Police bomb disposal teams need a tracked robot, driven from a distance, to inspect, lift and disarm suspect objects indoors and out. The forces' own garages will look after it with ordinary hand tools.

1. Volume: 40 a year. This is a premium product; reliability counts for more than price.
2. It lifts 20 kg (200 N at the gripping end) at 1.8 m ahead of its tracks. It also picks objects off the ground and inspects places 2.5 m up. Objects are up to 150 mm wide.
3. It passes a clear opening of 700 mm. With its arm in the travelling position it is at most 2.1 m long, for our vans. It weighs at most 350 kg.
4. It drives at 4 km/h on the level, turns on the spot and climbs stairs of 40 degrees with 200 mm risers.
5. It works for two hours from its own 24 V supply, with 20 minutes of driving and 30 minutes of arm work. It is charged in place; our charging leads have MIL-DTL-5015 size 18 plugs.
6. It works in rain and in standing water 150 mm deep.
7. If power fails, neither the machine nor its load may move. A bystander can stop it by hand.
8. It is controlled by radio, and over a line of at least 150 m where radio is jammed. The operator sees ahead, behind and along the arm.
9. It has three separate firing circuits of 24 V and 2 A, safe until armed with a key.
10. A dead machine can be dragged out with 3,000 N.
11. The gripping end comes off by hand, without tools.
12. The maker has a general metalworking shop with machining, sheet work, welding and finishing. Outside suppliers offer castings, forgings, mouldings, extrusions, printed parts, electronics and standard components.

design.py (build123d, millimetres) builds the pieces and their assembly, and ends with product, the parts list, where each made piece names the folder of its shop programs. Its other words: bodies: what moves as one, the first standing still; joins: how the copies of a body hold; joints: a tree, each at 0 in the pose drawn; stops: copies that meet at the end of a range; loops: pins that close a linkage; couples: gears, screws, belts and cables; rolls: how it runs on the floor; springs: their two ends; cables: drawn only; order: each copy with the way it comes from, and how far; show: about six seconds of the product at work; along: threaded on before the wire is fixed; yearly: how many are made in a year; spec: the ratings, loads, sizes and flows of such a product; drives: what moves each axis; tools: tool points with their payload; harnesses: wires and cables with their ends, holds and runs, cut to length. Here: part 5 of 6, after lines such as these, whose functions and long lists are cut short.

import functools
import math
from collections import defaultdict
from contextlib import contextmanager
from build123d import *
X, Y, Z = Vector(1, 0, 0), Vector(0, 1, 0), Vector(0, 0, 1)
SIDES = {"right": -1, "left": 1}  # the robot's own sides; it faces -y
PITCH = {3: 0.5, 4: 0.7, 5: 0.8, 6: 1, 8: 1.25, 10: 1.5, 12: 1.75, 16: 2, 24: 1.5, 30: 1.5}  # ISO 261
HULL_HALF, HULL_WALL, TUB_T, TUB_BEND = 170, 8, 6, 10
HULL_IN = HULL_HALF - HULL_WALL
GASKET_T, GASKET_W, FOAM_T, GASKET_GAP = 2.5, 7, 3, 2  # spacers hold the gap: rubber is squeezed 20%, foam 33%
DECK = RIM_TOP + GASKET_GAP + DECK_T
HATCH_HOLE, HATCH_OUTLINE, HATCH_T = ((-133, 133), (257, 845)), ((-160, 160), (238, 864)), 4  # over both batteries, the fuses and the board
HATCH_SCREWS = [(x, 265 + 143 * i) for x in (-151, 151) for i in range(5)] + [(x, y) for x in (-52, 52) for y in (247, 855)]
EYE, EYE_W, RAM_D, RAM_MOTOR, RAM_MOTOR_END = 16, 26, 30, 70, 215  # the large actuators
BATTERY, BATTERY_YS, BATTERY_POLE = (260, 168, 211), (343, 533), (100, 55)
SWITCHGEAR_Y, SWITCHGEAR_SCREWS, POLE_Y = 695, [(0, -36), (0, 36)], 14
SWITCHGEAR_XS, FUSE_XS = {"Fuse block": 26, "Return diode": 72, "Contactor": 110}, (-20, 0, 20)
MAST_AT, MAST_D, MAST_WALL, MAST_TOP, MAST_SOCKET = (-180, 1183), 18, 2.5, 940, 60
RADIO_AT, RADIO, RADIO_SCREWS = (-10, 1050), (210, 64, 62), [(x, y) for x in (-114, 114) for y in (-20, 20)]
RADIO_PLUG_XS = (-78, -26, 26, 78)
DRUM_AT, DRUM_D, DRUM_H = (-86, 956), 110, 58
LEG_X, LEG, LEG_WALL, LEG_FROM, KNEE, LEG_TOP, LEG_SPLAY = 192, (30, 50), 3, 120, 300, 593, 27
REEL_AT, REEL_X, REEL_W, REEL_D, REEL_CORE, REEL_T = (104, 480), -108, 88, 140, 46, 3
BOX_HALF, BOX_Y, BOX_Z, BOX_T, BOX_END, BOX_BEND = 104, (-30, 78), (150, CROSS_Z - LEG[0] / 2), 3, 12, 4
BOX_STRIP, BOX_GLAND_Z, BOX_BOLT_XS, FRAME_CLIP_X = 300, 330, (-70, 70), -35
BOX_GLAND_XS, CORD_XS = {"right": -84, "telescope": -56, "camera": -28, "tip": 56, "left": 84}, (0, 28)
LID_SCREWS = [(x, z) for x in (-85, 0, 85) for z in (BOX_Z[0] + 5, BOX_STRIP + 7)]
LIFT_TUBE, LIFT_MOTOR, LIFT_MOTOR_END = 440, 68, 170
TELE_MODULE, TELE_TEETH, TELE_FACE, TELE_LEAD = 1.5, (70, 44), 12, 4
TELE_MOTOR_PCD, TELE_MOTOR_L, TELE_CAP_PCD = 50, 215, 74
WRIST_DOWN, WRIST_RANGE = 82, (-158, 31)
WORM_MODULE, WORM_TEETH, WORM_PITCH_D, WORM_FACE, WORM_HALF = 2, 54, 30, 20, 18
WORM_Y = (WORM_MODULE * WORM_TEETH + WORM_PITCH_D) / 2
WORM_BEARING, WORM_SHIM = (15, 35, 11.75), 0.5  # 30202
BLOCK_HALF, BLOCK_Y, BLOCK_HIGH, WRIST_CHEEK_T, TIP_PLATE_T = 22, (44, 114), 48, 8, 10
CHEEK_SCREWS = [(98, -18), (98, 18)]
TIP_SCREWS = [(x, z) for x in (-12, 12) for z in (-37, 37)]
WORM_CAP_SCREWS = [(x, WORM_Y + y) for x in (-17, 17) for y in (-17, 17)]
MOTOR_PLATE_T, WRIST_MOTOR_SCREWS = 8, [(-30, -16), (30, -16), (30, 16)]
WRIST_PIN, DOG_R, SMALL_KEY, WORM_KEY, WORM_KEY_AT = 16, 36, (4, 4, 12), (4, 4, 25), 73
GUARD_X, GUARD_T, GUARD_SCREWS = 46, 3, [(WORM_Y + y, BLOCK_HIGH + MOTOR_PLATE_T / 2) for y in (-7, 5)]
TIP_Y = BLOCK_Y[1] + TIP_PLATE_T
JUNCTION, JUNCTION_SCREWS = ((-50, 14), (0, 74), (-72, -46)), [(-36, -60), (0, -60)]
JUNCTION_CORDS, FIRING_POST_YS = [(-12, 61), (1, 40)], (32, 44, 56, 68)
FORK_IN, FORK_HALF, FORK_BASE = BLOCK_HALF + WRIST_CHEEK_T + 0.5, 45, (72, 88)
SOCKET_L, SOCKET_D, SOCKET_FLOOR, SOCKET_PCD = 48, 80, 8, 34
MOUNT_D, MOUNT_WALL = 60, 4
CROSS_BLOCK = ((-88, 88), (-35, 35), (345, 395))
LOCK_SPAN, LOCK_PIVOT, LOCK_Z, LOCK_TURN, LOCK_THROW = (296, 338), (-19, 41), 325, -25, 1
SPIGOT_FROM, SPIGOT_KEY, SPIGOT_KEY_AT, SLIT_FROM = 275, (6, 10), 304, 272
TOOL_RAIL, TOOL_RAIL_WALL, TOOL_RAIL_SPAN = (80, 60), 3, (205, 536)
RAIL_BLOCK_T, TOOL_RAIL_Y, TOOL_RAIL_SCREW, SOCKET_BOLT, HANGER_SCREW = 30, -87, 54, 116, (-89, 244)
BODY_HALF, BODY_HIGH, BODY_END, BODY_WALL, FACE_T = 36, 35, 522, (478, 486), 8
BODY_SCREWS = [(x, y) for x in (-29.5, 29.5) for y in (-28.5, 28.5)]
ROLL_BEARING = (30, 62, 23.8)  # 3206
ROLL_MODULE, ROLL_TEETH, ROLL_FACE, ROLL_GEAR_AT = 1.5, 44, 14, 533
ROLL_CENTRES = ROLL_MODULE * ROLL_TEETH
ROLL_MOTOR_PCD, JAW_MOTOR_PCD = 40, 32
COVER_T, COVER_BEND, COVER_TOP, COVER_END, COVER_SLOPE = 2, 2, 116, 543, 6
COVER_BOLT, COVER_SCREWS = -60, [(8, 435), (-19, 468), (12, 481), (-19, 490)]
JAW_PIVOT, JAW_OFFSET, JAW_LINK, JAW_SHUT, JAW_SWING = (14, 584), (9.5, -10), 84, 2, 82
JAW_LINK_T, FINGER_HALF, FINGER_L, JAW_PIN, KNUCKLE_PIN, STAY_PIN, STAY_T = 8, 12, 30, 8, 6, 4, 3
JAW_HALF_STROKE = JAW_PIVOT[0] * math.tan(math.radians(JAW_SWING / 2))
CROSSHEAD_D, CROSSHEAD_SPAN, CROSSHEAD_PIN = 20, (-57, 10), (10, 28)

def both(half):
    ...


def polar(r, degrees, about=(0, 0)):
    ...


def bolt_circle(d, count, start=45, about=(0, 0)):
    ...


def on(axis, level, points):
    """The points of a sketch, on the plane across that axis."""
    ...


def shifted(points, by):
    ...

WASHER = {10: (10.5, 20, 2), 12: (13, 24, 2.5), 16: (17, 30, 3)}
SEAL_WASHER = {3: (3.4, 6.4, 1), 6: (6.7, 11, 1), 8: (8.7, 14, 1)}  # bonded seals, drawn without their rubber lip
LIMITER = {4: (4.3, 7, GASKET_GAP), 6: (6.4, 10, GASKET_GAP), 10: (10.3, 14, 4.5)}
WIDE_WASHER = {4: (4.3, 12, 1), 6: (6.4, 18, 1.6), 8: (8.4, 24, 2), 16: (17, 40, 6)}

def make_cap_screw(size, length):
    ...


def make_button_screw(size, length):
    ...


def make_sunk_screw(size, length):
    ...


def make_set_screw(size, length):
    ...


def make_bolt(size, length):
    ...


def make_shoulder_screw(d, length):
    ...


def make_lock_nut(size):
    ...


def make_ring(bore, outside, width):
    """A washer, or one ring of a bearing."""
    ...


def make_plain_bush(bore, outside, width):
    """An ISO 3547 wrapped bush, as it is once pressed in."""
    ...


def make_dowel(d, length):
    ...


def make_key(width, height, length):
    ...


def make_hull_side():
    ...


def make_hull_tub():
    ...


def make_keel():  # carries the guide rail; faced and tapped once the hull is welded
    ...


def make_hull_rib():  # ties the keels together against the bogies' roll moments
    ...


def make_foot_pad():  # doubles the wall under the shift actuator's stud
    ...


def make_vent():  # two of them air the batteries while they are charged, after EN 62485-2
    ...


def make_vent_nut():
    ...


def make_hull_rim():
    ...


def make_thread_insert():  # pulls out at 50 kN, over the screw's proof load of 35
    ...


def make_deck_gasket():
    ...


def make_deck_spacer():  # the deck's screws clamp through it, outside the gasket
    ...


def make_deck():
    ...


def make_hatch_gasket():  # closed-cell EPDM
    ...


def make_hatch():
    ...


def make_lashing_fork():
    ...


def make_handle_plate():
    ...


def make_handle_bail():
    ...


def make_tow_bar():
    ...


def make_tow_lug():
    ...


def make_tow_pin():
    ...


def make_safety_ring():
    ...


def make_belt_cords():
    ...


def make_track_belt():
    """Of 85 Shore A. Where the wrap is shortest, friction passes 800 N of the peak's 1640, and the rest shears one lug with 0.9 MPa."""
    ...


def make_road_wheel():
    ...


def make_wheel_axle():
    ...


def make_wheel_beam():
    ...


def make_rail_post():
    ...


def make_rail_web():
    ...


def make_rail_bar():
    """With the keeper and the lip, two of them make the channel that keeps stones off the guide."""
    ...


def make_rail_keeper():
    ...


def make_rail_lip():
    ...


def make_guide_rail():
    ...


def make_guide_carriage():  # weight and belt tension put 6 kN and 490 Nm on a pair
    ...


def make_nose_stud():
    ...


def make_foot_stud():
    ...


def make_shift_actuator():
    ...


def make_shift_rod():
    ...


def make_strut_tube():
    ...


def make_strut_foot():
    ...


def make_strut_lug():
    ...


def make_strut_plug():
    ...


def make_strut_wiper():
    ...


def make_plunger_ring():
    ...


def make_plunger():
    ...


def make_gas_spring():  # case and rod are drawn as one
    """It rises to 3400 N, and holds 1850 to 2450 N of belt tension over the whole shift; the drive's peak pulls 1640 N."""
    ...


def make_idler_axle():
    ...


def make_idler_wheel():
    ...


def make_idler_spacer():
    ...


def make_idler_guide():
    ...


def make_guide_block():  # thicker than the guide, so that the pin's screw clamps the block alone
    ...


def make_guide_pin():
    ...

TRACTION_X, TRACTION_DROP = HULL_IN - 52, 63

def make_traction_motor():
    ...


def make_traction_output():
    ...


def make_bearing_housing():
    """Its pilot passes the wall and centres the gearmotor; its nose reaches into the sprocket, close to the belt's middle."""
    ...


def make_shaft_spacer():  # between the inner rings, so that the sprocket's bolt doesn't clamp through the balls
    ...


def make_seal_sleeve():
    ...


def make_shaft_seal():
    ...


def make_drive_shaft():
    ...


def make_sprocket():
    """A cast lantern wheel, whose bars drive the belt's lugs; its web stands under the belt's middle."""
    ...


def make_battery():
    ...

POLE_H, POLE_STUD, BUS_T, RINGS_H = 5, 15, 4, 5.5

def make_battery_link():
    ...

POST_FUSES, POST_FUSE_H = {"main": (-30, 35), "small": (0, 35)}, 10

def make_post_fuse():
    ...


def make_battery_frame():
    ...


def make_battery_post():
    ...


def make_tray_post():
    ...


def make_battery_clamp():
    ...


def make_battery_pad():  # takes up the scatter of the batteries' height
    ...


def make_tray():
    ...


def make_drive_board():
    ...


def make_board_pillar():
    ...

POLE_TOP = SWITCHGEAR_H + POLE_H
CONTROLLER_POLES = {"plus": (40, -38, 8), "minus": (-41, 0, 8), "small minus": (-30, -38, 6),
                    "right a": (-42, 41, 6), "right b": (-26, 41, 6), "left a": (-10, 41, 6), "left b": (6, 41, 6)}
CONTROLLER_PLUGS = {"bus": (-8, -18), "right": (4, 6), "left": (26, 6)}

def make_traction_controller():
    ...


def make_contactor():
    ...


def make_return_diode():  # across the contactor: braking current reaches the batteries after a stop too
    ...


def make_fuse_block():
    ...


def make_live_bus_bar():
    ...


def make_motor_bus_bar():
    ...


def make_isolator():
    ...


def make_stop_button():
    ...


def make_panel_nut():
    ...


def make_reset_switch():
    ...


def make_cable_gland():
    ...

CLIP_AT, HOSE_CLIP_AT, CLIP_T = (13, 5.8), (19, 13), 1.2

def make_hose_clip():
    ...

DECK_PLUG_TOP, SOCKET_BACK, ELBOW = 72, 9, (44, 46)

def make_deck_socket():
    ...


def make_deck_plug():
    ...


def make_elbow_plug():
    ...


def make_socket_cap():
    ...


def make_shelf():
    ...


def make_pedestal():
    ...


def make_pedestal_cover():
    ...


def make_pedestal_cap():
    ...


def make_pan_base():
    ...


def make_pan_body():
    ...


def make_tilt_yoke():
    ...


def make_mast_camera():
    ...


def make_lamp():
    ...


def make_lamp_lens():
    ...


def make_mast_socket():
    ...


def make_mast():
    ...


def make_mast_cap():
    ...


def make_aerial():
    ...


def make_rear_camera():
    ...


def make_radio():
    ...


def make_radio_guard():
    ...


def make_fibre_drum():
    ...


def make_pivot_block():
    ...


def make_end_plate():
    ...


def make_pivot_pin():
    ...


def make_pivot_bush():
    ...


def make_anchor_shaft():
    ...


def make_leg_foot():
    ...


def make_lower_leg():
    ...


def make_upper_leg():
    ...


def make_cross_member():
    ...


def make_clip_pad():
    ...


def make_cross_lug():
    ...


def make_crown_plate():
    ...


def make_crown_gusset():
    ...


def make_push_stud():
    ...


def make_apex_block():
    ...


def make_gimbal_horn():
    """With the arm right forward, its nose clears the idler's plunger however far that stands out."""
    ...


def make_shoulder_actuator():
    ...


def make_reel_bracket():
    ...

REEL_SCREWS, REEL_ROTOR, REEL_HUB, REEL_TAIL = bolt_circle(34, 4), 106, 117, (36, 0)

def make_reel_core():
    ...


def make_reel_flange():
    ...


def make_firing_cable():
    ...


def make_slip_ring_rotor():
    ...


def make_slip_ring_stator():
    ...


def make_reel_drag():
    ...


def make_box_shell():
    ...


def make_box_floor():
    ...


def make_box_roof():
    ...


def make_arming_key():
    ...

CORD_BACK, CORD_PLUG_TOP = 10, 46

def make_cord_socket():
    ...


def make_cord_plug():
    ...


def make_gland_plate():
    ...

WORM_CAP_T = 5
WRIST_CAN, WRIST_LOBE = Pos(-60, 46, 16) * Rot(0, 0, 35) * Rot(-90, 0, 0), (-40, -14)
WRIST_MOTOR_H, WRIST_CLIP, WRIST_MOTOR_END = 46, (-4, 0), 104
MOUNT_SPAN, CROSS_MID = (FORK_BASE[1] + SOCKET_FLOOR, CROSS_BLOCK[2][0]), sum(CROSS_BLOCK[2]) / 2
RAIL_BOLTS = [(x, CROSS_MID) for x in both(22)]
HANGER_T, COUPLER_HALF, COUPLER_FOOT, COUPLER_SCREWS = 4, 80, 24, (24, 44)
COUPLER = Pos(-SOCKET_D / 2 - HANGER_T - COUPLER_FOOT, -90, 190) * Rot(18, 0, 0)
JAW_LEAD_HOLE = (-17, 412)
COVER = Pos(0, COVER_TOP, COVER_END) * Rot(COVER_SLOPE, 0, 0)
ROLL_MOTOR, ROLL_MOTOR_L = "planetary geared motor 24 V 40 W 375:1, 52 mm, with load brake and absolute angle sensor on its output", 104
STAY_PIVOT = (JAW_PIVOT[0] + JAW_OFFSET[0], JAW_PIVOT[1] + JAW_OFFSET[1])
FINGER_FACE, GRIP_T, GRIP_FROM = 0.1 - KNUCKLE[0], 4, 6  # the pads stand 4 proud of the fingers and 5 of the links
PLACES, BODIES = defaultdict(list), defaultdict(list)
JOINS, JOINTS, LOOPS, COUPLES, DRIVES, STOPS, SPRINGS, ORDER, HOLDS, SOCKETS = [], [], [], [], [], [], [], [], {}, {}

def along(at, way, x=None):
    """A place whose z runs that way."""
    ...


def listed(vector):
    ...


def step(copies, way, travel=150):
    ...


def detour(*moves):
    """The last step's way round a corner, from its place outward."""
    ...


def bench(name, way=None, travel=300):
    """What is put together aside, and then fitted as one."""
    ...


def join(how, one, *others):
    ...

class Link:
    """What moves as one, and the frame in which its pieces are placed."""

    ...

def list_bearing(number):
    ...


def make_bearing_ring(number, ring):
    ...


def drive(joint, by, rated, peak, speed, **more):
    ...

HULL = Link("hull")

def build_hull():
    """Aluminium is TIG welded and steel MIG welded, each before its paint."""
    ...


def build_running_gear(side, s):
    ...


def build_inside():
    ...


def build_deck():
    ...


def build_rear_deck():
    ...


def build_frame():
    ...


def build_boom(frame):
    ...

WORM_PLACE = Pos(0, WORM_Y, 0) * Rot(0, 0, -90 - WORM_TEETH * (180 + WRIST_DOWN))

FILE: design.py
def build_worm_drive(tip):
    """The tapered bearings come apart: their cones are pressed onto the bare worm, their cups into the block."""
    worm, top = tip.joint("worm", "hinge", WORM_PLACE, Z), BLOCK_HIGH + MOTOR_PLATE_T
    low, high = WORM_SHIM - BLOCK_HIGH, BLOCK_HIGH - WORM_BEARING[2]
    list_bearing("30202")
    with bench("worm shaft"):
        screw = worm.put("Worm")
        for z, way in ((low, -Z), (high, Z)):
            worm.put("Bearing 30202 inner", Pos(0, 0, z), way, 80, press=screw)
        worm.key(12, WORM_KEY, WORM_KEY_AT, screw)
    with bench("worm drive", tip.way(-Y)):
        block = tip.put("Worm block")
        tip.put("Bearing 30202 outer", Pos(0, WORM_Y, low), -Z, 80, press=block)
        tip.put("Worm shim", Pos(0, WORM_Y, -BLOCK_HIGH), -Z)
        tip.put("Worm cap", Pos(0, 0, -BLOCK_HIGH), -Z)
        tip.screws("Sunk screw", 5, 16, on("Z", -BLOCK_HIGH - WORM_CAP_T, WORM_CAP_SCREWS), -Z)
        step(["@worm shaft"], tip.way(Z))
        tip.put("Bearing 30202 outer", Pos(0, WORM_Y, high), Z, 80, press=block)
        tip.put("Motor plate", Pos(0, 0, BLOCK_HIGH))
        tip.screws("Sunk screw", 5, 20, on("Z", top, WORM_CAP_SCREWS), Z)
    tip.screws("Bolt", 8, 25, on("Y", TIP_Y, TIP_SCREWS), Y)


def build_wrist(tip):
    """A geared motor turns the worm; the bronze wheel drives the fork by a second pin beside the axle."""
    worm, top = Link("worm", tip.frame * WORM_PLACE), BLOCK_HIGH + MOTOR_PLATE_T
    tool = tip.joint("wrist", "hinge", Rot(WRIST_DOWN + 90, 0, 0), X, WRIST_RANGE)
    motor = [tip.place("Wrist gearbox", Pos(0, WORM_Y, top)), worm.place("Wrist motor output", Pos(0, 0, top)), tip.place("Wrist motor", Pos(0, WORM_Y, top))]
    step(motor, tip.way(Z))
    tip.screws("Cap screw", 5, 16, on("Z", BLOCK_HIGH, shifted(WRIST_MOTOR_SCREWS, (0, WORM_Y))), -Z)
    tip.put("Wheel guard", Pos(GUARD_X, 0, 0), X)
    tip.screws("Button screw", 4, 8, on("X", GUARD_X + GUARD_T, GUARD_SCREWS), X)
    tip.clip("wrist clip", Pos(WRIST_CLIP[0], WORM_Y + WRIST_CLIP[1], top + WRIST_MOTOR_H) * Rot(0, 0, 15))
    tip.put("Junction box", Pos(0, TIP_Y, 0), -Z)
    tip.screws("Cap screw", 5, 16, on("Y", BLOCK_Y[1], JUNCTION_SCREWS), -Y)
    tip.cord_sockets(on("Z", JUNCTION[2][0], shifted(JUNCTION_CORDS, (0, TIP_Y))), -Z)
    for side, s in SIDES.items():
        with bench(f"{side} wrist cheek", X * s):
            cheek = tip.put("Wrist cheek", Pos(s * (BLOCK_HALF + WRIST_CHEEK_T / 2), 0, 0))
            tip.put("Wrist bush", along((0, 0, 0), X * s), X * -s, press=cheek)
        tip.screws("Bolt", 10, 25, on("X", s * (BLOCK_HALF + WRIST_CHEEK_T), CHEEK_SCREWS), X * s)
    wheel = tool.put("Worm wheel", along((0, 0, 0), X, Z), Vector(0, *polar(1, 90 - WRIST_DOWN)))
    tool.put("Wrist fork")
    for z in (0, DOG_R):
        tool.shoulder_screw(WRIST_PIN, 2 * FORK_HALF, (-FORK_HALF, 0, z), -X, nut=True)
    COUPLES.append({"follows": worm.name, "drive": tool.name, "ratio": -WORM_TEETH, "between": ["Worm-1", wheel]})
    drive(tool.name, motor[:2], 260, 400, 8)  # 150 W at 3,000 rpm through 40:1 and 54:1, a quarter of it left
    return tool


def build_mount(tool):
    (left, right), (low, high), span = CROSS_BLOCK
    tool.put("Mount socket", Pos(0, 0, FORK_BASE[1]))
    tool.screws("Cap screw", 8, 22, on("Z", MOUNT_SPAN[0], bolt_circle(SOCKET_PCD, 4)), Z)
    tube = tool.put("Mount tube")
    tool.screws("Bolt", 10, 20, [(0, MOUNT_D / 2 + 20, FORK_BASE[1] + 18)], Y)
    collar = tool.at(Rot(0, 0, LOCK_TURN))
    lever = collar.joint("lock lever", "hinge", Pos(*LOCK_PIVOT, LOCK_Z), -Z, (0, 90))
    lock = [collar.place("Lock collar"), Link(lever.name, collar.frame).place("Lock lever")]
    JOINTS[-1]["holds_by"] = lock
    step(lock, tool.way(Z))
    with bench("gripper", tool.way(Z)):
        neck = build_gripper(tool)
        tool.put("Cross block", way=-Z)
        tool.screws("Cap screw", 6, 65, on("Z", span[0], BODY_SCREWS), -Z)
        spigot = tool.put("Tool spigot", way=-Z)
        tool.dowel(*SPIGOT_KEY, (0, (MOUNT_D - SPIGOT_KEY[1]) / 2 - 0.5, SPIGOT_KEY_AT), spigot, way=Y)
        for s in (-1, 1):
            tool.screws("Cap screw", 12, 65, [(s * right, 0, CROSS_MID)], X * s)
    join("clamp", lock[0], tube)
    join("clamp", tube, spigot)
    tool.put("Rail block", way=-Y)
    tool.screws("Cap screw", 8, 45, [(x, low - RAIL_BLOCK_T, CROSS_MID) for x in both(TOOL_RAIL_SCREW)], -Y)
    for s in (-1, 1):
        tool.screws("Cap screw", 10, 16, [(s * right, low - RAIL_BLOCK_T / 2, CROSS_MID)], X * s)
    tool.put("Tool rail", Pos(0, TOOL_RAIL_Y, 0), -Y)
    tool.screws("Cap screw", 8, 22, on("Y", TOOL_RAIL_Y + TOOL_RAIL[1] / 2 - TOOL_RAIL_WALL, RAIL_BOLTS), -Y, 95)
    with bench("hanger", tool.way(-Y), 120):
        tool.put("Rail hanger", Pos(-SOCKET_D / 2, 0, 0))
        tool.put("Tool coupler", COUPLER, -X)
        tool.at(COUPLER).screws("Sunk screw", 4, 12, [(COUPLER_FOOT + HANGER_T, 0, z) for z in COUPLER_SCREWS], X)
    under_head = Vector(-SOCKET_D / 2 - LIMITER[10][2], 0, SOCKET_BOLT)
    tool.limiters(10, [(-SOCKET_D / 2, 0, SOCKET_BOLT)], -X)
    tool.standard("Washer M10", "ISO7089 M10", [under_head], -X)
    tool.screws("Bolt", 10, 100, [under_head - X * WASHER[10][2]], -X)
    tool.nuts(10, [(SOCKET_D / 2, 0, SOCKET_BOLT)], X)
    tool.screws("Button screw", 5, 16, [(-SOCKET_D / 2 - HANGER_T, *HANGER_SCREW)], -X)
    tool.nuts(5, [(TOOL_RAIL_WALL - TOOL_RAIL[0] / 2, *HANGER_SCREW)], X)
    detour(tool.way(X) * 14, tool.way(-Z) * 120)
    return neck


def build_jaws(neck):
    """The crosshead's pin swings both forked links; stays keep the fingers parallel. The count of the motor's turns is zeroed when the jaws shut."""
    head = neck.joint("jaws", "slide", Pos(0, 0, JAW_PIVOT[1] - JAW_HALF_STROKE), Z, (0, round(2 * JAW_HALF_STROKE, 1)))
    with bench("crosshead", neck.way(Z)):
        crosshead = head.put("Crosshead")
        head.dowel(*CROSSHEAD_PIN, (0, 0, 0), crosshead)
    for name, turn in (("upper", 0), ("lower", 180)):
        half, shut = neck.at(Rot(0, 0, turn)), Rot(JAW_SHUT, 0, 0)
        link = half.joint(f"{name} jaw link", "hinge", Pos(0, *JAW_PIVOT) * shut, X)
        stay = half.joint(f"{name} jaw stay", "hinge", Pos(0, *STAY_PIVOT) * shut, X)
        finger = link.joint(f"{name} finger", "hinge", Pos(0, 0, JAW_LINK) * shut.inverse(), X)
        slot = Vector(0, JAW_PIVOT[0], JAW_HALF_STROKE).normalized()
        step([link.place("Jaw link")], half.way(slot), 60)
        half.dowel(JAW_PIN, 50, (0, *JAW_PIVOT), "Gripper neck-1")
        with bench(finger.name, finger.way(Z)):
            tip = finger.put("Finger")
            finger.put("Finger pad", Pos(0, FINGER_FACE, 0), -Y, glue=tip)
        finger.dowel(KNUCKLE_PIN, 2 * FINGER_HALF, (0, 0, 0), tip)
        stays = [stay.put("Jaw stay", Pos(x, 0, 0), Y) for x in both(FINGER_HALF + 0.2 + STAY_T / 2)]
        half.dowel(STAY_PIN, 40, (0, *STAY_PIVOT), "Gripper neck-1")
        stay.dowel(STAY_PIN, 30, (0, 0, JAW_LINK), *stays)
        stay.loop(finger, (0, 0, JAW_LINK), X)
        Link(link.name, head.frame).loop(head, (0, 0, 0), X, type="slot", along=listed(half.way(slot)))
    return head, crosshead


def build_gripper(tool):
    neck = tool.joint("gripper roll", "hinge", Location(), Z)
    screw = neck.joint("jaw screw", "hinge", Pos(0, 0, BODY_WALL[0]), Z)
    rotor = tool.joint("roll motor", "hinge", Pos(0, ROLL_CENTRES, BODY_END) * Rot(0, 0, 180 / ROLL_TEETH), Z)
    face, seat = BODY_END + FACE_T, BODY_END - ROLL_BEARING[2]
    body = tool.put("Gripper body")
    jaw_motor = [tool.place("Jaw motor", Pos(0, 0, BODY_WALL[0])), screw.place("Jaw screw")]
    step(jaw_motor, tool.way(-Z), 200)
    tool.screws("Sunk screw", 4, 16, on("Z", BODY_WALL[1], bolt_circle(JAW_MOTOR_PCD, 4)), Z)
    with bench("roll drive"):
        tool.put("Gripper face", Pos(0, 0, BODY_END))
        roll_motor = [tool.place("Roll motor", Pos(0, ROLL_CENTRES, BODY_END)), rotor.place("Roll motor shaft")]
        step(roll_motor, tool.way(-Z))
        tool.screws("Sunk screw", 5, 16, on("Z", face, bolt_circle(ROLL_MOTOR_PCD, 4, about=(0, ROLL_CENTRES))), Z)
        pinion = rotor.put("Pinion", Pos(0, 0, ROLL_GEAR_AT + 1 - BODY_END))
        rotor.end_screw(4, 8, Z * (ROLL_GEAR_AT + 1 - BODY_END + TELE_FACE), Z)
    with bench("neck", tool.way(Z)):
        spindle = neck.put("Gripper neck")
        gear = neck.put("Roll gear", Pos(0, 0, ROLL_GEAR_AT), -Z, press=spindle)
        step(["@roll drive"], tool.way(-Z))
        tool.bearing("3206", neck, Pos(0, 0, seat), -Z, body, spindle)
        neck.each("Neck nut", [Z * seat], -Z)
    tool.screws_round("Cap screw", 5, 20, on("Z", face, BODY_SCREWS), Z)
    head, crosshead = build_jaws(neck)
    COUPLES.append({"follows": rotor.name, "drive": neck.name, "ratio": -1, "between": [pinion, gear]})
    COUPLES.append({"follows": screw.name, "drive": head.name, "ratio": -360 / PITCH[10], "between": [jaw_motor[1], crosshead]})
    drive(neck.name, roll_motor, 25, 40, 48)
    drive(head.name, jaw_motor, 3000, 5700, 3, **{"with": neck.name})  # 475 N or more at each finger at the peak
    return neck


def close_hatch():
    """The batteries are charged in place. To renew them, swing the A-frame forward, take the hatch off and lift them by their handles."""
    deck = HULL.at(Pos(0, 0, DECK))
    deck.put("Hatch gasket")
    deck.limiters(6, on("Z", 0, HATCH_SCREWS), Z)
    deck.put("Hatch", Pos(0, 0, GASKET_GAP))
    deck.sealed_screws(6, 16, on("Z", GASKET_GAP + HATCH_T, HATCH_SCREWS), Z)


def close_covers(frame, tool):
    frame.put("Box gasket", Pos(0, BOX_Y[0], 0), -Y, 20)
    frame.limiters(4, on("Y", BOX_Y[0], LID_SCREWS), -Y)
    frame.put("Box lid", Pos(0, BOX_Y[0] - GASKET_GAP, 0), -Y, 20)
    frame.screws("Cap screw", 4, 10, on("Y", BOX_Y[0] - GASKET_GAP - BOX_T, LID_SCREWS), -Y)
    with bench("gripper cover", tool.way(Y), 180):
        cover = tool.at(COVER)
        cover.put("Cover side", way=X, weld=cover.put("Gripper cover"))
        cover.clip("cover clip", along((0, -COVER_T, COVER_BOLT), -Y, -X), screw=False)
        cover.screws("Bolt", 6, 12, [(0, 0, COVER_BOLT)], Y)
        cover.nuts(6, [(0, -COVER_T - CLIP_T, COVER_BOLT)], -Y)
    for s in (-1, 1):
        tool.screws("Button screw", 4, 8, on("X", s * (BODY_HALF + COVER_T), COVER_SCREWS), X * s)


WALLS = build_hull()
for side_name, side_sign in SIDES.items():
    build_running_gear(side_name, side_sign)
build_inside()
build_deck()
build_rear_deck()
close_hatch()
FRAME_LINK = build_frame()
BOOM_LINK, TIP_LINK = build_boom(FRAME_LINK)
TOOL_LINK = build_wrist(TIP_LINK)
NECK_LINK = build_mount(TOOL_LINK)
close_covers(FRAME_LINK, TOOL_LINK)


# ---------------------------------------------------------------- Wiring
# Pack, 24 V: two batteries in series, with fuses of 200 and 30 A on the plus post and the isolator in the minus line.
#   The charging socket on the tail plate lies behind the 30 A fuse and ahead of the isolator, so it charges a flat or isolated pack.
# Logic rail, 24 V, 4 A: from the 30 A fuse through its own to the hull's board, and over the bus cables (supply, CAN, video)
#   to the radio, the mast head with camera and lamp, the traction controller, the arm's board and the boom camera. The radio feeds the rear camera.
# Motor rail, 24 V: behind the contactor and its return diode. The hull's board closes it once the rail is precharged;
#   its coil is fed through the stop button, and the reset switch is an input.
#   To the traction controller, for both track motors: 78 A rated, 188 A on stairs, and 240 A for seconds.
#   15 A to the hull's board: two shoulder and two shift actuators with their potentiometers; one pair runs at a time, on 12.6 A.
#   15 A through the deck plug to the arm's board: two elevation actuators (10 A), or the telescope, wrist, roll and jaw motors (14.9 A), with their sensors.
#   On the boards each motor has its own fuse: 4 A for roll and jaws, 10 A for the others.
# Firing, 24 V, 2 A: from the arm's motor rail through a fuse, the arming key and the arming relay to three relays, which short their lines until they fire.
#   Two lines run over the coiled cords to the terminals at the boom's tip, the third over the slip ring to the reel's wire.
# Both boards are alike; the sockets that one doesn't need stay empty.
#   Each has a tilt sensor; the hull's halts the tracks on stairs if the nose points downhill or the arm is too far back.

HARNESSES, CABLE_D, HULL_WIRED = [], 7.2, "Fibre drum-1"
WALL_TIE_YS, LEG_TAPE = (590, 480, 370, 260), 90
TIP_COIL = [(3, 300, 742), (24, 262, 726), (35, 235, 660), (35, 180, 595), (35, 95, 575), (35, 30, 640), (28, 10, 750), (15, -12, 905), (-2, -45, 1060), (-12, -112, 1170)]
FREE_LENGTHS = {
    "Pack plus": [170], "Pack minus": [210, 500], "Controller minus": [220], "Logic feed": [215], "Charging": [520, 180], "Hull rail": [255, 170], "Logic supply": [170, 155, 250],
    "Stop button": [475], "Reset switch": [260, 115, 115, 115, 155], "Traction bus": [270], "Right track motor a": [185], "Right track motor b": [180], "Right brake and encoder": [540],
    "Left track motor a": [175], "Left track motor b": [170], "Left brake and encoder": [380], "Deck power": [230, 115, 115, 115, 170, 250], "Deck bus": [370, 115, 115, 115, 125],
    "Right shift socket": [370], "Right shift": [172], "Right shoulder": [180, 185], "Left shift socket": [365], "Left shift": [172], "Left shoulder": [245, 185], "Radio": [325, 155],
    "Mast head": [215, 195], "Pedestal": [110], "Fibre": [165], "Aerial": [875], "Rear camera": [325], "Arm power": [76, 365], "Arm bus": [82, 385], "Right elevation": [104, 305],
    "Left elevation": [104, 305], "Telescope": [105, 150, 800], "Boom camera": [215, 800], "Tip": [110, 90, 75, 47, 835, 355, 660], "Wrist motor": [240], "Wrist loop": [275, 500],
    "Jaw motor": [135], "Gripper": [130, 55, 20, 505], "Arming key": [170], "Firing line 1": [185], "Firing line 2": [185], "Reel": [220, 110, 185], "Reel tail": [33]}
BUS = [("+24V", "red 0.5 mm2", 2), ("CANH", "yellow", 0.1), ("VIDEO", "white", 0.1), ("GND", "black 0.5 mm2", 2), ("CANL", "green", 0.1), ("GND", "grey", 0.1)]


def link_of(copy):
    name, number = copy.rsplit("-", 1)
    return Link(copy, PLACES[name][int(number) - 1])


def end(copy, by, at, out, **more):
    """A cable's end, in the coordinates of the piece that it lies on."""
    return {"on": copy, "by": by, "at": listed(link_of(copy).point(at)), "out": listed(link_of(copy).way(out)), **({"row": listed(Z)} if "ring" in by else {}), **more}


def board_end(board, ref, **more):
    return {"board": f"Drive board-{board}", "ref": ref, "keyed": "numbered marker sleeves", **more}


def via(link, *points):
    return [listed(link.point(at)) for at in points]


def harness(name, ends, *ways, after="@hanger", cover=None, **conductors):
    """Ways are ends and holds by name, with the points that the fitter leads it through; a cover lies on the last run."""
    cuts, runs = iter(FREE_LENGTHS[name]), []
    for way in ways:
        stops = [i for i, stop in enumerate(way) if isinstance(stop, str)]
        runs += [[way[i], next(cuts), *way[i + 1:j + 1]] for i, j in zip(stops, stops[1:])]
    if cover:
        runs[-1] = {"via": runs[-1], "cover": cover}
    HARNESSES.append({"name": name, "after": after, "ends": ends, "holds": {hold: HOLDS[hold] for hold in HOLDS if any(hold in way for way in ways)}, "runs": runs, **conductors})


def cable(cores, kind, d):
    cores = [[net, str(pin), str(pin), colour, amps] for pin, (net, colour, amps) in enumerate(cores, 1)]
    return {"kind": kind, "d": d, "from": "a", "to": "b", **({"cores": cores} if cores else {"amps": 0.2})}


def lead(name, start, finish, way, cores, kind="6x0.25 robot cable", d=CABLE_D, **more):
    """One cable between two ends, pin to pin."""
    harness(name, {"a": start, "b": finish}, ["a", *way, "b"], cables=[cable(cores, kind, d)], **more)

def core_size(amps):
    return "1 mm2" if amps > 4 else "0.5 mm2" if amps > 1 else "0.25 mm2"


def motor_cores(channel, amps):
    return [("+3V3_OUT", "orange", 0.1), (f"POS{channel}A", "white", 0.1), (f"POS{channel}B", "grey", 0.1),
            (f"M{channel}A", f"red {core_size(amps)}", amps), ("GND", "blue", 0.1), (f"M{channel}B", f"black {core_size(amps)}", amps)]


def motor_lead(name, board, channel, way, finish, amps, **more):
    lead(name, board_end(board, f"J1{channel}", fitted_in_place=True), finish, way, motor_cores(channel, amps), **more)


def bus_cores(plug):
    return [(net + str(plug - 5) * (net == "VIDEO"), colour, amps) for net, colour, amps in BUS]


def bus_lead(name, board, plug, way, finish, **more):
    lead(name, board_end(board, f"J{plug}", fitted_in_place=True), finish, way, bus_cores(plug), "6x0.25 screened twisted-pair robot cable", **more)


def loose_wires(name, start, finish, way, cores, size=None, **more):
    """Single wires between two ends, pin to pin."""
    wires = [[net, f"a.{pin}", f"b.{pin}", f"{size or core_size(amps)} {colour.split()[0]}", amps] for pin, (net, colour, amps) in enumerate(cores, 1)]
    harness(name, {"a": start, "b": finish}, ["a", *way, "b"], wires=wires, **more)


def socket_back(name):
    return end(SOCKETS[name][0], "solder", Z * -SOCKET_BACK, -Z)


def socket_plug(name, pins):
    socket, plug = SOCKETS[name]
    at, out = ((ELBOW[1], 0, ELBOW[0]), X) if "Elbow" in plug else (Z * DECK_PLUG_TOP, Z)
    return end(socket, f"M23 {pins}", at, out, drawn=plug)


def gathered(motors):
    """The cores of one cable for several motors, and the wires from its stripped end to their plugs."""
    cores = list({core[0]: core for rows in motors.values() for core in rows}.values())
    return cores, [[net, f"{motor}.{pin}", f"a.{cores.index((net, colour, amps)) + 1}", f"{core_size(amps)} {colour.split()[0]}", amps]
                   for motor, rows in motors.items() for pin, (net, colour, amps) in enumerate(rows, 1)]


def spiral(spine, d, cord, turns, *links, stretch=0):
    """A coiled cord round a smooth line, shared among the links that carry it; its weight stretches the last turns."""
    line, count, points = Edge.make_spline([Vector(at) for at in spine]), 4 * turns, []
    for i in range(count + 1):
        u, v = polar(d / 2 * min(1, min(i, count - i) / 3), 90 * i)
        share = (1 - stretch) * i / count + stretch * (i / count) ** 3
        across = (line % share).cross(X).normalized()
        points.append(line @ share + across * u + (line % share).cross(across) * v)
    ways = [(points[min(i + 1, count)] - points[max(i - 1, 0)]).normalized() for i in range(count + 1)]
    return {"d": cord, "finish": "black rubber", "through": [[links[i * len(links) // len(points)].name, listed(at), listed(ways[i])] for i, at in enumerate(points)]}


def wire_supply():
    def post_fuse(name):
        return end("Post fuse-1", "ring M8", (*POST_FUSES[name], POST_FUSE_H + POLE_H), Y)

    def fuse(n, s, out=None, stack=0):
        return end("Fuse block-1", "ring M5", (FUSE_XS[n], s * POLE_Y, POLE_TOP + stack), out or Y * s)

    def controller(name, out, stack=0):
        x, y, size = CONTROLLER_POLES[name]
        return end("Traction controller-1", f"ring M{size}", (x, y, POLE_TOP + stack), out)

    def isolator(s, out=-Z, stack=0):
        return end("Isolator-1", "ring M8", (s * POLE_Y, 24 + POLE_H + stack, -TUB_T - 30), out)

    def on_wall(name, side, z, d):
        for y in WALL_TIE_YS:
            HOLDS[f"{name} tie {y}"] = {"by": "tape", "on": WALLS[side], "at": [SIDES[side] * (HULL_IN - d / 2 - 0.2), y, z], "along": listed(Y)}
        return [f"{name} tie {y}" for y in WALL_TIE_YS]

    def strap(name, net, start, finish, *way, size="50 mm2 black silicone", amps=188):
        harness(name, {"a": start, "b": finish}, ["a", *way, "b"], wires=[[net, "a.1", "b.1", size, amps]], after="@tray")
    strap("Pack plus", "LIVE", post_fuse("main"), end("Contactor-1", "ring M8", (0, -POLE_Y, POLE_TOP + BUS_T), Vector(-0.28, -0.96)), [85, 610, 364], size="50 mm2 red silicone")
    strap("Pack minus", "MINUS", end("Battery-1", "ring M8", (*BATTERY_POLE, BATTERY[2] + POLE_H), Vector(0.6, 0.8)), isolator(-1),
          [143, 460, 350], on_wall("minus", "left", 326, 11.6)[0], [145, 760, 340], [105, 860, 362], [48, 945, 356])
    strap("Controller minus", "GND", isolator(1), controller("minus", Vector(-0.6, 0.8)), [-8, 900, 335])
    strap("Logic feed", "SMALL", post_fuse("small"), fuse(0, -1), [70, 590, 386], [15, 630, 358], size="4 mm2 red silicone", amps=20)
    harness("Charging", {"socket": socket_back("charge"), "plus": fuse(0, -1, Vector(-0.8, -0.6), 3), "minus": isolator(-1, -X, 6)},
            ["socket", [-25, 1000, 260], [-22, 900, 355], [-8, 740, 362], "plus"], ["socket", [40, 1025, 260], "minus"],
            wires=[["SMALL", "socket.2", "plus.1", "4 mm2 red silicone", 20], ["MINUS", "socket.1", "minus.1", "4 mm2 black silicone", 20]], after="@tray")
    harness("Hull rail", {"board": board_end(1, "J1"), "plus": fuse(1, -1), "minus": controller("small minus", -X)},
            ["board", [-60, 690, 350], [0, 640, 335], "plus"], ["board", "minus"],
            wires=[["VM", "board.2", "plus.1", "2.5 mm2 red silicone", 15], ["GND", "board.1", "minus.1", "2.5 mm2 black silicone", 15]], after="@tray")
    harness("Logic supply", {"board": board_end(1, "J2"), "plus": fuse(0, 1), "minus": controller("small minus", Vector(-0.6, -0.8), 2), "coil": end("Contactor-1", "lead", (-14, 17, 22), Vector(-0.64, 0.77))},
            ["board", "plus"], ["board", "minus"], ["board", "coil"],
            wires=[["+24V", "board.1", "plus.1", "0.75 mm2 red", 4], ["GND", "board.2", "minus.1", "0.75 mm2 black", 4],
                   ["STOP", "board.3", "coil.1", "0.5 mm2 orange", 0.2], ["COIL", "board.4", "coil.2", "0.5 mm2 blue", 0.2]], after="@tray")
    lead("Stop button", board_end(1, "J3"), end("Stop button-1", "solder", (-11, 0, -28), -X), [[-70, 800, 362], [-40, 950, 366]], [("+24V", "red", 0.2), ("STOP", "orange", 0.2)], "2x0.5 cable", 4.8, after="Deck gasket-1")
    lead("Reset switch", board_end(1, "J4"), end("Reset switch-1", "lead", Z * -22, -Z), [[-145, 720, 350], *on_wall("reset", "right", 355, 3.8), [-90, 215, 345]],
         [("RESET", "white", 0.1), ("GND", "black", 0.1)], "2x0.25 cable", 3.8, after=HULL_WIRED)
    bus_lead("Traction bus", 1, 8, [], end("Traction controller-1", "Micro-Fit 2x3", (*CONTROLLER_PLUGS["bus"], POLE_TOP), Z), d=5.4, after="@tray")
    for n, (side, s) in enumerate(SIDES.items(), 1):
        for pole_name, y in (("a", -120), ("b", -100)):
            strap(f"{side} track motor {pole_name}".capitalize(), f"TRACK{n}{pole_name.upper()}", controller(f"{side} {pole_name}", Vector(-0.5, 0.87)), end(f"Traction motor-{n}", "lead", (-s * 50, y, 4 - TRACTION_DROP), X * -s),
                  [15 + 18 * s, 903, 280], size="16 mm2 blue silicone", amps=94)
        lead(f"{side} brake and encoder".capitalize(), end("Traction controller-1", "Micro-Fit 2x3", (*CONTROLLER_PLUGS[side], POLE_TOP), Z, keyed="numbered marker sleeves"),
             end(f"Traction motor-{n}", "lead", (-s * 50, -160, 4 - TRACTION_DROP), X * -s), [[35 + 10 * s, 900, 350], [20 * s, 930, 270], [20 * s, 850, 245]],
             [(f"{net}{n}", colour, 0.6) for net, colour in (("BRAKE", "red"), ("RETURN", "black"), ("SUPPLY", "orange"), ("ZERO", "blue"), ("PHASEA", "white"), ("PHASEB", "grey"))], d=5.4, after="@tray")
    harness("Deck power", {"socket": socket_back("power"), "plus": fuse(2, -1), "minus": controller("small minus", Vector(0.8, -0.6), 4)},
            ["socket", [80, 195, 325], *on_wall("power", "left", 358, 8)[::-1], [110, 642, 315], "plus"], [f"power tie {WALL_TIE_YS[0]}", [110, 735, 350], "minus"],
            wires=[["VM", "socket.2", "plus.1", "2.5 mm2 red silicone", 15], ["GND", "socket.1", "minus.1", "2.5 mm2 black silicone", 15]], after="Deck gasket-1")
    bus_lead("Deck bus", 1, 7, [[20, 632, 372], *on_wall("bus", "left", 343, 5.4)], socket_back("bus"), d=5.4, after="Deck gasket-1")


def wire_deck():
    for n, (side, s) in enumerate(SIDES.items(), 1):
        outlet, ram = (0, RAM_MOTOR, RAM_MOTOR_END), f"Shoulder actuator-{n}"
        loose_wires(f"{side} shift socket".capitalize(), board_end(1, f"J1{3 * n}"), socket_back(side), [[s * 100, 650, 372], [s * 143, 630, 290]], motor_cores(3 * n, 6.3), after="@tray", cover="braid")
        lead(f"{side} shift".capitalize(), socket_plug(side, 6), end(f"Shift actuator-{n}", "lead", outlet, Z), [], motor_cores(3 * n, 6.3), after=HULL_WIRED)
        motor_lead(f"{side} shoulder".capitalize(), 1, n, [f"{side} deck gland"], end(ram, "M17 6", (-s * 36, RAM_MOTOR - 10, 100), X * -s, exit=listed(Y), after=ram), 6.3, after=HULL_WIRED)
    radio = [(x, -14, RADIO[2] + 10) for x in RADIO_PLUG_XS]
    bus_lead("Radio", 1, 5, ["radio deck gland"], end("Radio-1", "M12 6", radio[2], Z, exit=[0, -1, 0], amps=4), after=HULL_WIRED)
    bus_lead("Mast head", 1, 6, ["mast deck gland"], socket_plug("mast", 6), after=HULL_WIRED)
    loose_wires("Pedestal", end("Pan base-1", "lead", (0, 0, 0), -Z), socket_back("mast"), [], bus_cores(6), after="Pan base-1")
    lead("Fibre", end("Fibre drum-1", "lead", (DRUM_D / 2, 0, DRUM_H / 2), X), end("Radio-1", "LC", radio[3], Z, exit=[0, -1, 0]), [], [], "fibre", 3)
    lead("Aerial", end("Aerial-1", "lead", (0, 0, 0), -Z), end("Radio-1", "SMA", radio[0], Z, exit=[0, 1, 0], fitted_in_place=True),
         [[*MAST_AT, 700], [*MAST_AT, DECK - 5], [-140, MAST_AT[1], 365], [-105, 1140, 470]], [], "coax", 2.8)
    lead("Rear camera", end("Rear camera-1", "lead", (0, 0, 44), Z), end("Radio-1", "M8 4", radio[1], Z, exit=[0, 1, 0]), [[-200, 1102, 492], [-70, 1120, 485]], [("CAMERA", "red", 0.2), ("RETURN", "black", 0.2), ("SIGNAL", "yellow", 0.1), ("SCREEN", "grey", 0.1)], "4x0.14 cable", 4)


def wire_arm():
    frame, boom, tip, tool = FRAME_LINK, BOOM_LINK, TIP_LINK, TOOL_LINK

    def junction(by, at, out):
        return end("Junction box-1", by, at, out)

    def coupler(s):
        return end("Tool coupler-1", "lead", Z * s * COUPLER_HALF, Z * s)
    lead("Arm power", board_end(2, "J1", fitted_in_place=True), socket_plug("power", 2), ["power inlet", [-75, 205, 470], [-45, 185, 520]], [("GND", "black", 15), ("VM", "red", 15)], "2x2.5 robot cable", 8.3)
    bus_lead("Arm bus", 2, 5, ["signal inlet", [48, 205, 470], [52, 160, 480], [62, 165, 530]], socket_plug("bus", 6))
    for n, (side, s) in enumerate(SIDES.items(), 1):
        ram = f"Elevation actuator-{n}"
        motor_lead(f"{side} elevation".capitalize(), 2, 5 * n - 4, [f"{side} box gland"], end(ram, "M17 6", (LIFT_MOTOR + 28, 0, 42), X, exit=listed(link_of(ram).way(Z))), 5)
    motor_lead("Telescope", 2, 2, ["telescope box gland", "frame clip", [-56, 560, 690], [-60, 740, 690], [-65, 855, 775], [-65, 880, 900]],
               end("Telescope motor-1", "M17 6", Z * (-TELE_MOTOR_L - 3), -Z, exit=listed(boom.way(Vector(-0.8, 0, -0.6))), keyed="the inserts of motor plugs are turned against those of the bus"), 4.2, d=6.4,
               cover="conduit 16")
    bus_lead("Boom camera", 2, 7, ["camera box gland", [-30, 245, 790], [10, 250, 860], [12, 215, 1080], [-45, 300, 1120], [-72, 330, 1190]], end("Camera turntable-1", "M17 6", (0, 52, 14), Y))

    # One cable for the wrist, roll and jaw motors, its sensor cores under their own screen, runs along the boom with a loop for the telescope
    # Its plug has a hybrid insert, whose power contacts take the wrist motor's cores
    motors = {"wrist": motor_cores(3, 6.3), "roll": motor_cores(4, 2.2), "jaw": motor_cores(5, 2.2)}
    cores, tails = gathered(motors)
    under, strip = JUNCTION[2][0], {"by": "strip", "at": listed(frame.point(BOX_GLAND_XS["tip"], 8, BOX_GLAND_Z)), "along": listed(frame.way(Y)), "body": frame.name}
    plugs = {motor: board_end(2, f"J1{channel}", fitted_in_place=True) for channel, motor in enumerate(motors, 3)}
    harness("Tip", {**plugs, "a": strip, "b": junction("M17 15", (-37, 58, under), -Z)}, *[[motor, "a"] for motor in motors],
            ["a", "tip box gland", [56, 280, 780], [45, 300, 880], [45, 345, 1000], *via(boom, (55, -250, -30), (45, -290, 40)), "boom clip", *via(boom, (45, -600, 62), (63, -690, 50)), "nose clip",
             [63, -95, 1180], [45, -50, 1010], [5, -60, 960], [-25, -105, 1040], [-34, -115, 1170], "b"], wires=tails, cables=[cable(cores, "14x0.25 screened robot cable", 8.4)])
    lead("Wrist motor", junction("M17 6", (-36, JUNCTION[1][1], under + 13), Y), end("Wrist motor-1", "lead", (WRIST_CAN * Pos(0, 0, WRIST_MOTOR_END)).position, Plane(WRIST_CAN).z_dir), [], motors.pop("wrist"))
    cores, tails = gathered(motors)
    lead("Wrist loop", junction("lead", (JUNCTION[0][1], 14, under + 13), X), coupler(-1),
         [*via(tip, (58, 135, 10), (35, 135, 100)), "wrist clip", *via(tip, (36, -54, 88), (30, -135, 58), (-35, -105, 28), (-78, -20, -15))], cores, "10x0.25 screened robot cable", 7.6)
    cover = tool.at(COVER)
    strip = {"by": "strip", "at": listed(cover.point(-CLIP_AT[0], -COVER_T - CLIP_AT[1], COVER_BOLT + 20)), "along": listed(cover.way(Z)), "body": tool.name}
    inline = [{"by": "Micro-Fit 2x3", "at": listed(tool.point(14, 104, 452)), "out": listed(tool.way(way)), "row": listed(X), "body": tool.name} for way in (-Z, Z)]
    harness("Jaw motor", {"a": end("Jaw motor-1", "lead", (-12, 13.4, JAW_LEAD_HOLE[1] - BODY_WALL[0]), Y), "b": {**inline[0], "fitted_in_place": True, "mates": "Gripper.jaw"}},
            ["a", *via(tool, (JAW_LEAD_HOLE[0], BODY_HIGH, JAW_LEAD_HOLE[1]), (10, 75, 403)), "b"],
            wires=[[net, f"a.{pin}", f"b.{pin}", *rest] for pin, (net, _, _, *rest) in enumerate(tails[6:], 1)])
    harness("Gripper", {"roll": end("Roll motor-1", "lead", Z * -ROLL_MOTOR_L, -Z), "jaw": {**inline[1], "mates": "Jaw motor.b"}, "a": strip, "b": coupler(1)},
            ["roll", "a"], ["jaw", "a"], ["a", "cover clip", *via(tool, (-25, 100, 360), (-70, 50, 318), (-105, -70, 345), (-90, -135, 330)), "b"],
            wires=tails, cables=[cable(cores, "10x0.25 screened robot cable", 7.6)], after="@gripper cover")


def wire_firing():
    def line(n):
        return [(f"FIRE{n}A", "red", 2), (f"FIRE{n}B", "black", 2)]
    loose_wires("Arming key", board_end(2, "J9"), end("Arming key-1", "lead", Z * -24, -Z), [], [("FIRING", "red", 2), ("KEYED", "orange", 2)], "AWG22")
    for n in (1, 2):
        loose_wires(f"Firing line {n}", board_end(2, f"J{17 + n}"), end(f"Cord socket-{n}", "lead", Z * -CORD_BACK, -Z), [], line(n), cover="twisted")
    leg = link_of("Upper leg-1")
    HOLDS["leg tape"] = {"by": "tape", "on": leg.name, "at": listed(leg.point(0, -LEG[1] / 2 - 3.4, LEG_TAPE)), "along": listed(X)}
    lead("Reel", board_end(2, "J17", fitted_in_place=True), end("Slip ring stator-1", "lead", (10, 0, REEL_HUB - 5), X),
         ["reel gland", *via(FRAME_LINK, (-95, 38, 408)), "leg tape", *via(FRAME_LINK, (-215, 50, 388), (-228, 98, 430))], line(0), "2x0.5 cable", 6.4)
    loose_wires("Reel tail", end("Slip ring rotor-1", "lead", (12, 0, REEL_ROTOR - 5), X), end("Firing cable-1", "solder", (*REEL_TAIL, REEL_W - 2 * REEL_T), Z), [], line(0))


def firing_cord(n, coil, *way):
    """A coil with its straight tails, from a plug on the control box to one on the junction box."""
    def tail(link, copy, s):
        return [link.name, listed(link_of(copy).point(Z * CORD_PLUG_TOP)), listed(link_of(copy).way(Z * s))]
    return {**coil, "through": [tail(FRAME_LINK, f"Cord plug-{n}", 1), *coil["through"], *[[TIP_LINK.name, at] for at in way], tail(TIP_LINK, f"Cord plug-{n + 2}", -1)]}


wire_supply()
wire_deck()
wire_arm()
wire_firing()

# Bought retractile cords: the two firing cords, one inside the other; their cores aren't listed
SPIRALS = [firing_cord(1, spiral(TIP_COIL, 16, 5, 120, FRAME_LINK, FRAME_LINK, TIP_LINK)),
           firing_cord(2, spiral([(34, 296, 746), *TIP_COIL[1:-2], (12, -36, 1060)], 52, CABLE_D, 38, *[FRAME_LINK] * 5, TIP_LINK, stretch=0.35), [8, -120, 1135])]


def copies(name, solid):
    return [place * Part(solid.wrapped) for place in PLACES[name]]


if __name__ == "__main__":
    assembly = Compound(children=[
        *copies("Hull tub", make_hull_tub()),  # Hull tub
        *copies("Battery frame", make_battery_frame()),  # Battery frame
        *copies("Hull side", make_hull_side()),  # Hull side
        *copies("Hull rim", make_hull_rim()),  # Hull rim
        *copies("Keel", make_keel()),  # Keel
        *copies("Hull rib", make_hull_rib()),  # Hull rib
        *copies("Foot pad", make_foot_pad()),  # Foot pad
        *copies("Lashing fork", make_lashing_fork()),  # Lashing fork
        *copies("Dowel 10x40", make_dowel(10, 40)),  # Dowel 10x40
        *copies("Thread insert", make_thread_insert()),  # Thread insert
        *copies("Handle plate", make_handle_plate()),  # Handle plate
        *copies("Handle bail", make_handle_bail()),  # Handle bail
        *copies("Button screw M5x8", make_button_screw(5, 8)),  # Button screw M5x8
        *copies("Deck socket", make_deck_socket()),  # Deck socket
        *copies("Seal washer M3", make_ring(*SEAL_WASHER[3])),  # Seal washer M3
        *copies("Button screw M3x10", make_button_screw(3, 10)),  # Button screw M3x10
        *copies("Elbow plug", make_elbow_plug()),  # Elbow plug
        *copies("Vent", make_vent()),  # Vent
        *copies("Vent nut", make_vent_nut()),  # Vent nut
        *copies("Isolator", make_isolator()),  # Isolator
        *copies("Panel nut", make_panel_nut()),  # Panel nut
        *copies("Socket cap", make_socket_cap()),  # Socket cap
        *copies("Foot stud", make_foot_stud()),  # Foot stud
        *copies("Washer M16", make_ring(*WASHER[16])),  # Washer M16
        *copies("Lock nut M16", make_lock_nut(16)),  # Lock nut M16
        *copies("Traction motor", make_traction_motor()),  # Traction motor
        *copies("Traction output", make_traction_output()),  # Traction output
        *copies("Bearing housing", make_bearing_housing()),  # Bearing housing
        *copies("Bearing 6206 outer", make_bearing_ring("6206", "outer")),  # Bearing 6206 outer
        *copies("Bearing 6206 inner", make_bearing_ring("6206", "inner")),  # Bearing 6206 inner
        *copies("Drive shaft", make_drive_shaft()),  # Drive shaft
        *copies("Shaft spacer", make_shaft_spacer()),  # Shaft spacer
        *copies("Seal sleeve", make_seal_sleeve()),  # Seal sleeve
        *copies("Shaft seal", make_shaft_seal()),  # Shaft seal
        *copies("Key 8x7x40", make_key(8, 7, 40)),  # Key 8x7x40
        *copies("Cap screw M8x30", make_cap_screw(8, 30)),  # Cap screw M8x30
        *copies("Sprocket", make_sprocket()),  # Sprocket
        *copies("End plate", make_end_plate()),  # End plate
        *copies("Bolt M10x25", make_bolt(10, 25)),  # Bolt M10x25
        *copies("Guide rail", make_guide_rail()),  # Guide rail
        *copies("Cap screw M8x35", make_cap_screw(8, 35)),  # Cap screw M8x35
        *copies("Wheel beam", make_wheel_beam()),  # Wheel beam
        *copies("Bearing 6004 outer", make_bearing_ring("6004", "outer")),  # Bearing 6004 outer
        *copies("Bearing 6004 inner", make_bearing_ring("6004", "inner")),  # Bearing 6004 inner
        *copies("Wheel axle", make_wheel_axle()),  # Wheel axle
        *copies("Road wheel", make_road_wheel()),  # Road wheel
        *copies("Button screw M8x20", make_button_screw(8, 20)),  # Button screw M8x20
        *copies("Rail post", make_rail_post()),  # Rail post
        *copies("Rail web", make_rail_web()),  # Rail web
        *copies("Guide carriage", make_guide_carriage()),  # Guide carriage
        *copies("Sunk screw M8x20", make_sunk_screw(8, 20)),  # Sunk screw M8x20
        *copies("Rail bar", make_rail_bar()),  # Rail bar
        *copies("Rail keeper", make_rail_keeper()),  # Rail keeper
        *copies("Button screw M5x45", make_button_screw(5, 45)),  # Button screw M5x45
        *copies("Rail lip", make_rail_lip()),  # Rail lip
        *copies("Nose stud", make_nose_stud()),  # Nose stud
        *copies("Cap screw M12x65", make_cap_screw(12, 65)),  # Cap screw M12x65
        *copies("Strut tube", make_strut_tube()),  # Strut tube
        *copies("Strut foot", make_strut_foot()),  # Strut foot
        *copies("Strut lug", make_strut_lug()),  # Strut lug
        *copies("Strut plug", make_strut_plug()),  # Strut plug
        *copies("Gas spring", make_gas_spring()),  # Gas spring
        *copies("Plunger", make_plunger()),  # Plunger
        *copies("Plunger ring", make_plunger_ring()),  # Plunger ring
        *copies("Plain bush 40x44x30", make_plain_bush(40, 44, 30)),  # Plain bush 40x44x30
        *copies("Strut wiper", make_strut_wiper()),  # Strut wiper
        *copies("Guide pin", make_guide_pin()),  # Guide pin
        *copies("Guide block", make_guide_block()),  # Guide block
        *copies("Cap screw M8x25", make_cap_screw(8, 25)),  # Cap screw M8x25
        *copies("Idler axle", make_idler_axle()),  # Idler axle
        *copies("Idler wheel", make_idler_wheel()),  # Idler wheel
        *copies("Idler spacer", make_idler_spacer()),  # Idler spacer
        *copies("Idler guide", make_idler_guide()),  # Idler guide
        *copies("Wide washer M8", make_ring(*WIDE_WASHER[8])),  # Wide washer M8
        *copies("Wide washer M6", make_ring(*WIDE_WASHER[6])),  # Wide washer M6
        *copies("Button screw M6x12", make_button_screw(6, 12)),  # Button screw M6x12
        *copies("Shift actuator", make_shift_actuator()),  # Shift actuator
        *copies("Shift rod", make_shift_rod()),  # Shift rod
        *copies("Washer M12", make_ring(*WASHER[12])),  # Washer M12
        *copies("Lock nut M12", make_lock_nut(12)),  # Lock nut M12
        *copies("Track belt", make_track_belt()),  # Track belt
        *copies("Belt cords", make_belt_cords()),  # Belt cords
        *copies("Battery post", make_battery_post()),  # Battery post
        *copies("Seal washer M8", make_ring(*SEAL_WASHER[8])),  # Seal washer M8
        *copies("Button screw M8x25", make_button_screw(8, 25)),  # Button screw M8x25
        *copies("Tray post", make_tray_post()),  # Tray post
        *copies("Battery", make_battery()),  # Battery
        *copies("Battery clamp", make_battery_clamp()),  # Battery clamp
        *copies("Battery pad", make_battery_pad()),  # Battery pad
        *copies("Battery link", make_battery_link()),  # Battery link
        *copies("Post fuse", make_post_fuse()),  # Post fuse
        *copies("Lock nut M8", make_lock_nut(8)),  # Lock nut M8
        *copies("Tray", make_tray()),  # Tray
        *copies("Traction controller", make_traction_controller()),  # Traction controller
        *copies("Fuse block", make_fuse_block()),  # Fuse block
        *copies("Return diode", make_return_diode()),  # Return diode
        *copies("Contactor", make_contactor()),  # Contactor
        *copies("Button screw M4x8", make_button_screw(4, 8)),  # Button screw M4x8
        *copies("Live bus bar", make_live_bus_bar()),  # Live bus bar
        *copies("Motor bus bar", make_motor_bus_bar()),  # Motor bus bar
        *copies("Lock nut M6", make_lock_nut(6)),  # Lock nut M6
        *copies("Lock nut M5", make_lock_nut(5)),  # Lock nut M5
        *copies("Board pillar", make_board_pillar()),  # Board pillar
        *copies("Drive board", make_drive_board()),  # Drive board
        *copies("Cap screw M3x6", make_cap_screw(3, 6)),  # Cap screw M3x6
        *copies("Deck spacer", make_deck_spacer()),  # Deck spacer
        *copies("Deck gasket", make_deck_gasket()),  # Deck gasket
        *copies("Deck", make_deck()),  # Deck
        *copies("Dowel 8x20", make_dowel(8, 20)),  # Dowel 8x20
        *copies("Stop button", make_stop_button()),  # Stop button
        *copies("Tow bar", make_tow_bar()),  # Tow bar
        *copies("Tow lug", make_tow_lug()),  # Tow lug
        *copies("Tow pin", make_tow_pin()),  # Tow pin
        *copies("Safety ring", make_safety_ring()),  # Safety ring
        *copies("Deck plug", make_deck_plug()),  # Deck plug
        *copies("Reset switch", make_reset_switch()),  # Reset switch
        *copies("Cable gland", make_cable_gland()),  # Cable gland
        *copies("Pivot block", make_pivot_block()),  # Pivot block
        *copies("Washer M10", make_ring(*WASHER[10])),  # Washer M10
        *copies("Cap screw M10x40", make_cap_screw(10, 40)),  # Cap screw M10x40
        *copies("Anchor shaft", make_anchor_shaft()),  # Anchor shaft
        *copies("Set screw M8x12", make_set_screw(8, 12)),  # Set screw M8x12
        *copies("Shelf", make_shelf()),  # Shelf
        *copies("Pedestal", make_pedestal()),  # Pedestal
        *copies("Pedestal cap", make_pedestal_cap()),  # Pedestal cap
        *copies("Mast socket", make_mast_socket()),  # Mast socket
        *copies("Pan base", make_pan_base()),  # Pan base
        *copies("Pan body", make_pan_body()),  # Pan body
        *copies("Tilt yoke", make_tilt_yoke()),  # Tilt yoke
        *copies("Button screw M5x10", make_button_screw(5, 10)),  # Button screw M5x10
        *copies("Pedestal cover", make_pedestal_cover()),  # Pedestal cover
        *copies("Mast camera", make_mast_camera()),  # Mast camera
        *copies("Button screw M3x6", make_button_screw(3, 6)),  # Button screw M3x6
        *copies("Cap screw M5x60", make_cap_screw(5, 60)),  # Cap screw M5x60
        *copies("Lamp", make_lamp()),  # Lamp
        *copies("Lamp lens", make_lamp_lens()),  # Lamp lens
        *copies("Cap screw M4x60", make_cap_screw(4, 60)),  # Cap screw M4x60
        *copies("Rear camera", make_rear_camera()),  # Rear camera
        *copies("Cap screw M4x12", make_cap_screw(4, 12)),  # Cap screw M4x12
        *copies("Mast", make_mast()),  # Mast
        *copies("Mast cap", make_mast_cap()),  # Mast cap
        *copies("Aerial", make_aerial()),  # Aerial
        *copies("Cap screw M4x25", make_cap_screw(4, 25)),  # Cap screw M4x25
        *copies("Set screw M6x8", make_set_screw(6, 8)),  # Set screw M6x8
        *copies("Radio", make_radio()),  # Radio
        *copies("Radio guard", make_radio_guard()),  # Radio guard
        *copies("Fibre drum", make_fibre_drum()),  # Fibre drum
        *copies("Hatch gasket", make_hatch_gasket()),  # Hatch gasket
        *copies("Limiter M6", make_ring(*LIMITER[6])),  # Limiter M6
        *copies("Hatch", make_hatch()),  # Hatch
        *copies("Seal washer M6", make_ring(*SEAL_WASHER[6])),  # Seal washer M6
        *copies("Button screw M6x16", make_button_screw(6, 16)),  # Button screw M6x16
        *copies("Cross member", make_cross_member()),  # Cross member
        *copies("Upper leg", make_upper_leg()),  # Upper leg
        *copies("Lower leg", make_lower_leg()),  # Lower leg
        *copies("Leg foot", make_leg_foot()),  # Leg foot
        *copies("Clip pad", make_clip_pad()),  # Clip pad
        *copies("Crown plate", make_crown_plate()),  # Crown plate
        *copies("Crown gusset", make_crown_gusset()),  # Crown gusset
        *copies("Reel bracket", make_reel_bracket()),  # Reel bracket
        *copies("Cross lug", make_cross_lug()),  # Cross lug
        *copies("Pivot bush", make_pivot_bush()),  # Pivot bush
        *copies("Push stud", make_push_stud()),  # Push stud
        *copies("Wide washer M16", make_ring(*WIDE_WASHER[16])),  # Wide washer M16
        *copies("Gimbal horn", make_gimbal_horn()),  # Gimbal horn
        *copies("Bolt M10x55", make_bolt(10, 55)),  # Bolt M10x55
        *copies("Lock nut M10", make_lock_nut(10)),  # Lock nut M10
        *copies("Apex block", make_apex_block()),  # Apex block
        *copies("Cap screw M10x30", make_cap_screw(10, 30)),  # Cap screw M10x30
        *copies("Box shell", make_box_shell()),  # Box shell
        *copies("Box floor", make_box_floor()),  # Box floor
        *copies("Box roof", make_box_roof()),  # Box roof
        *copies("Gland plate", make_gland_plate()),  # Gland plate
        *copies("Arming key", make_arming_key()),  # Arming key
        *copies("Cord socket", make_cord_socket()),  # Cord socket
        *copies("Cord plug", make_cord_plug()),  # Cord plug
        *copies("Cap screw M8x16", make_cap_screw(8, 16)),  # Cap screw M8x16
        *copies("Hose clip", make_hose_clip()),  # Hose clip
        *copies("Reel drag", make_reel_drag()),  # Reel drag
        *copies("Reel core", make_reel_core()),  # Reel core
        *copies("Firing cable", make_firing_cable()),  # Firing cable
        *copies("Reel flange", make_reel_flange()),  # Reel flange
        *copies("Sunk screw M4x12", make_sunk_screw(4, 12)),  # Sunk screw M4x12
        *copies("Slip ring rotor", make_slip_ring_rotor()),  # Slip ring rotor
        *copies("Slip ring stator", make_slip_ring_stator()),  # Slip ring stator
        *copies("Cap screw M4x16", make_cap_screw(4, 16)),  # Cap screw M4x16
        *copies("Shoulder screw 12x120", make_shoulder_screw(12, 120)),  # Shoulder screw 12x120
        *copies("Pivot pin", make_pivot_pin()),  # Pivot pin
        *copies("Shoulder actuator", make_shoulder_actuator()),  # Shoulder actuator
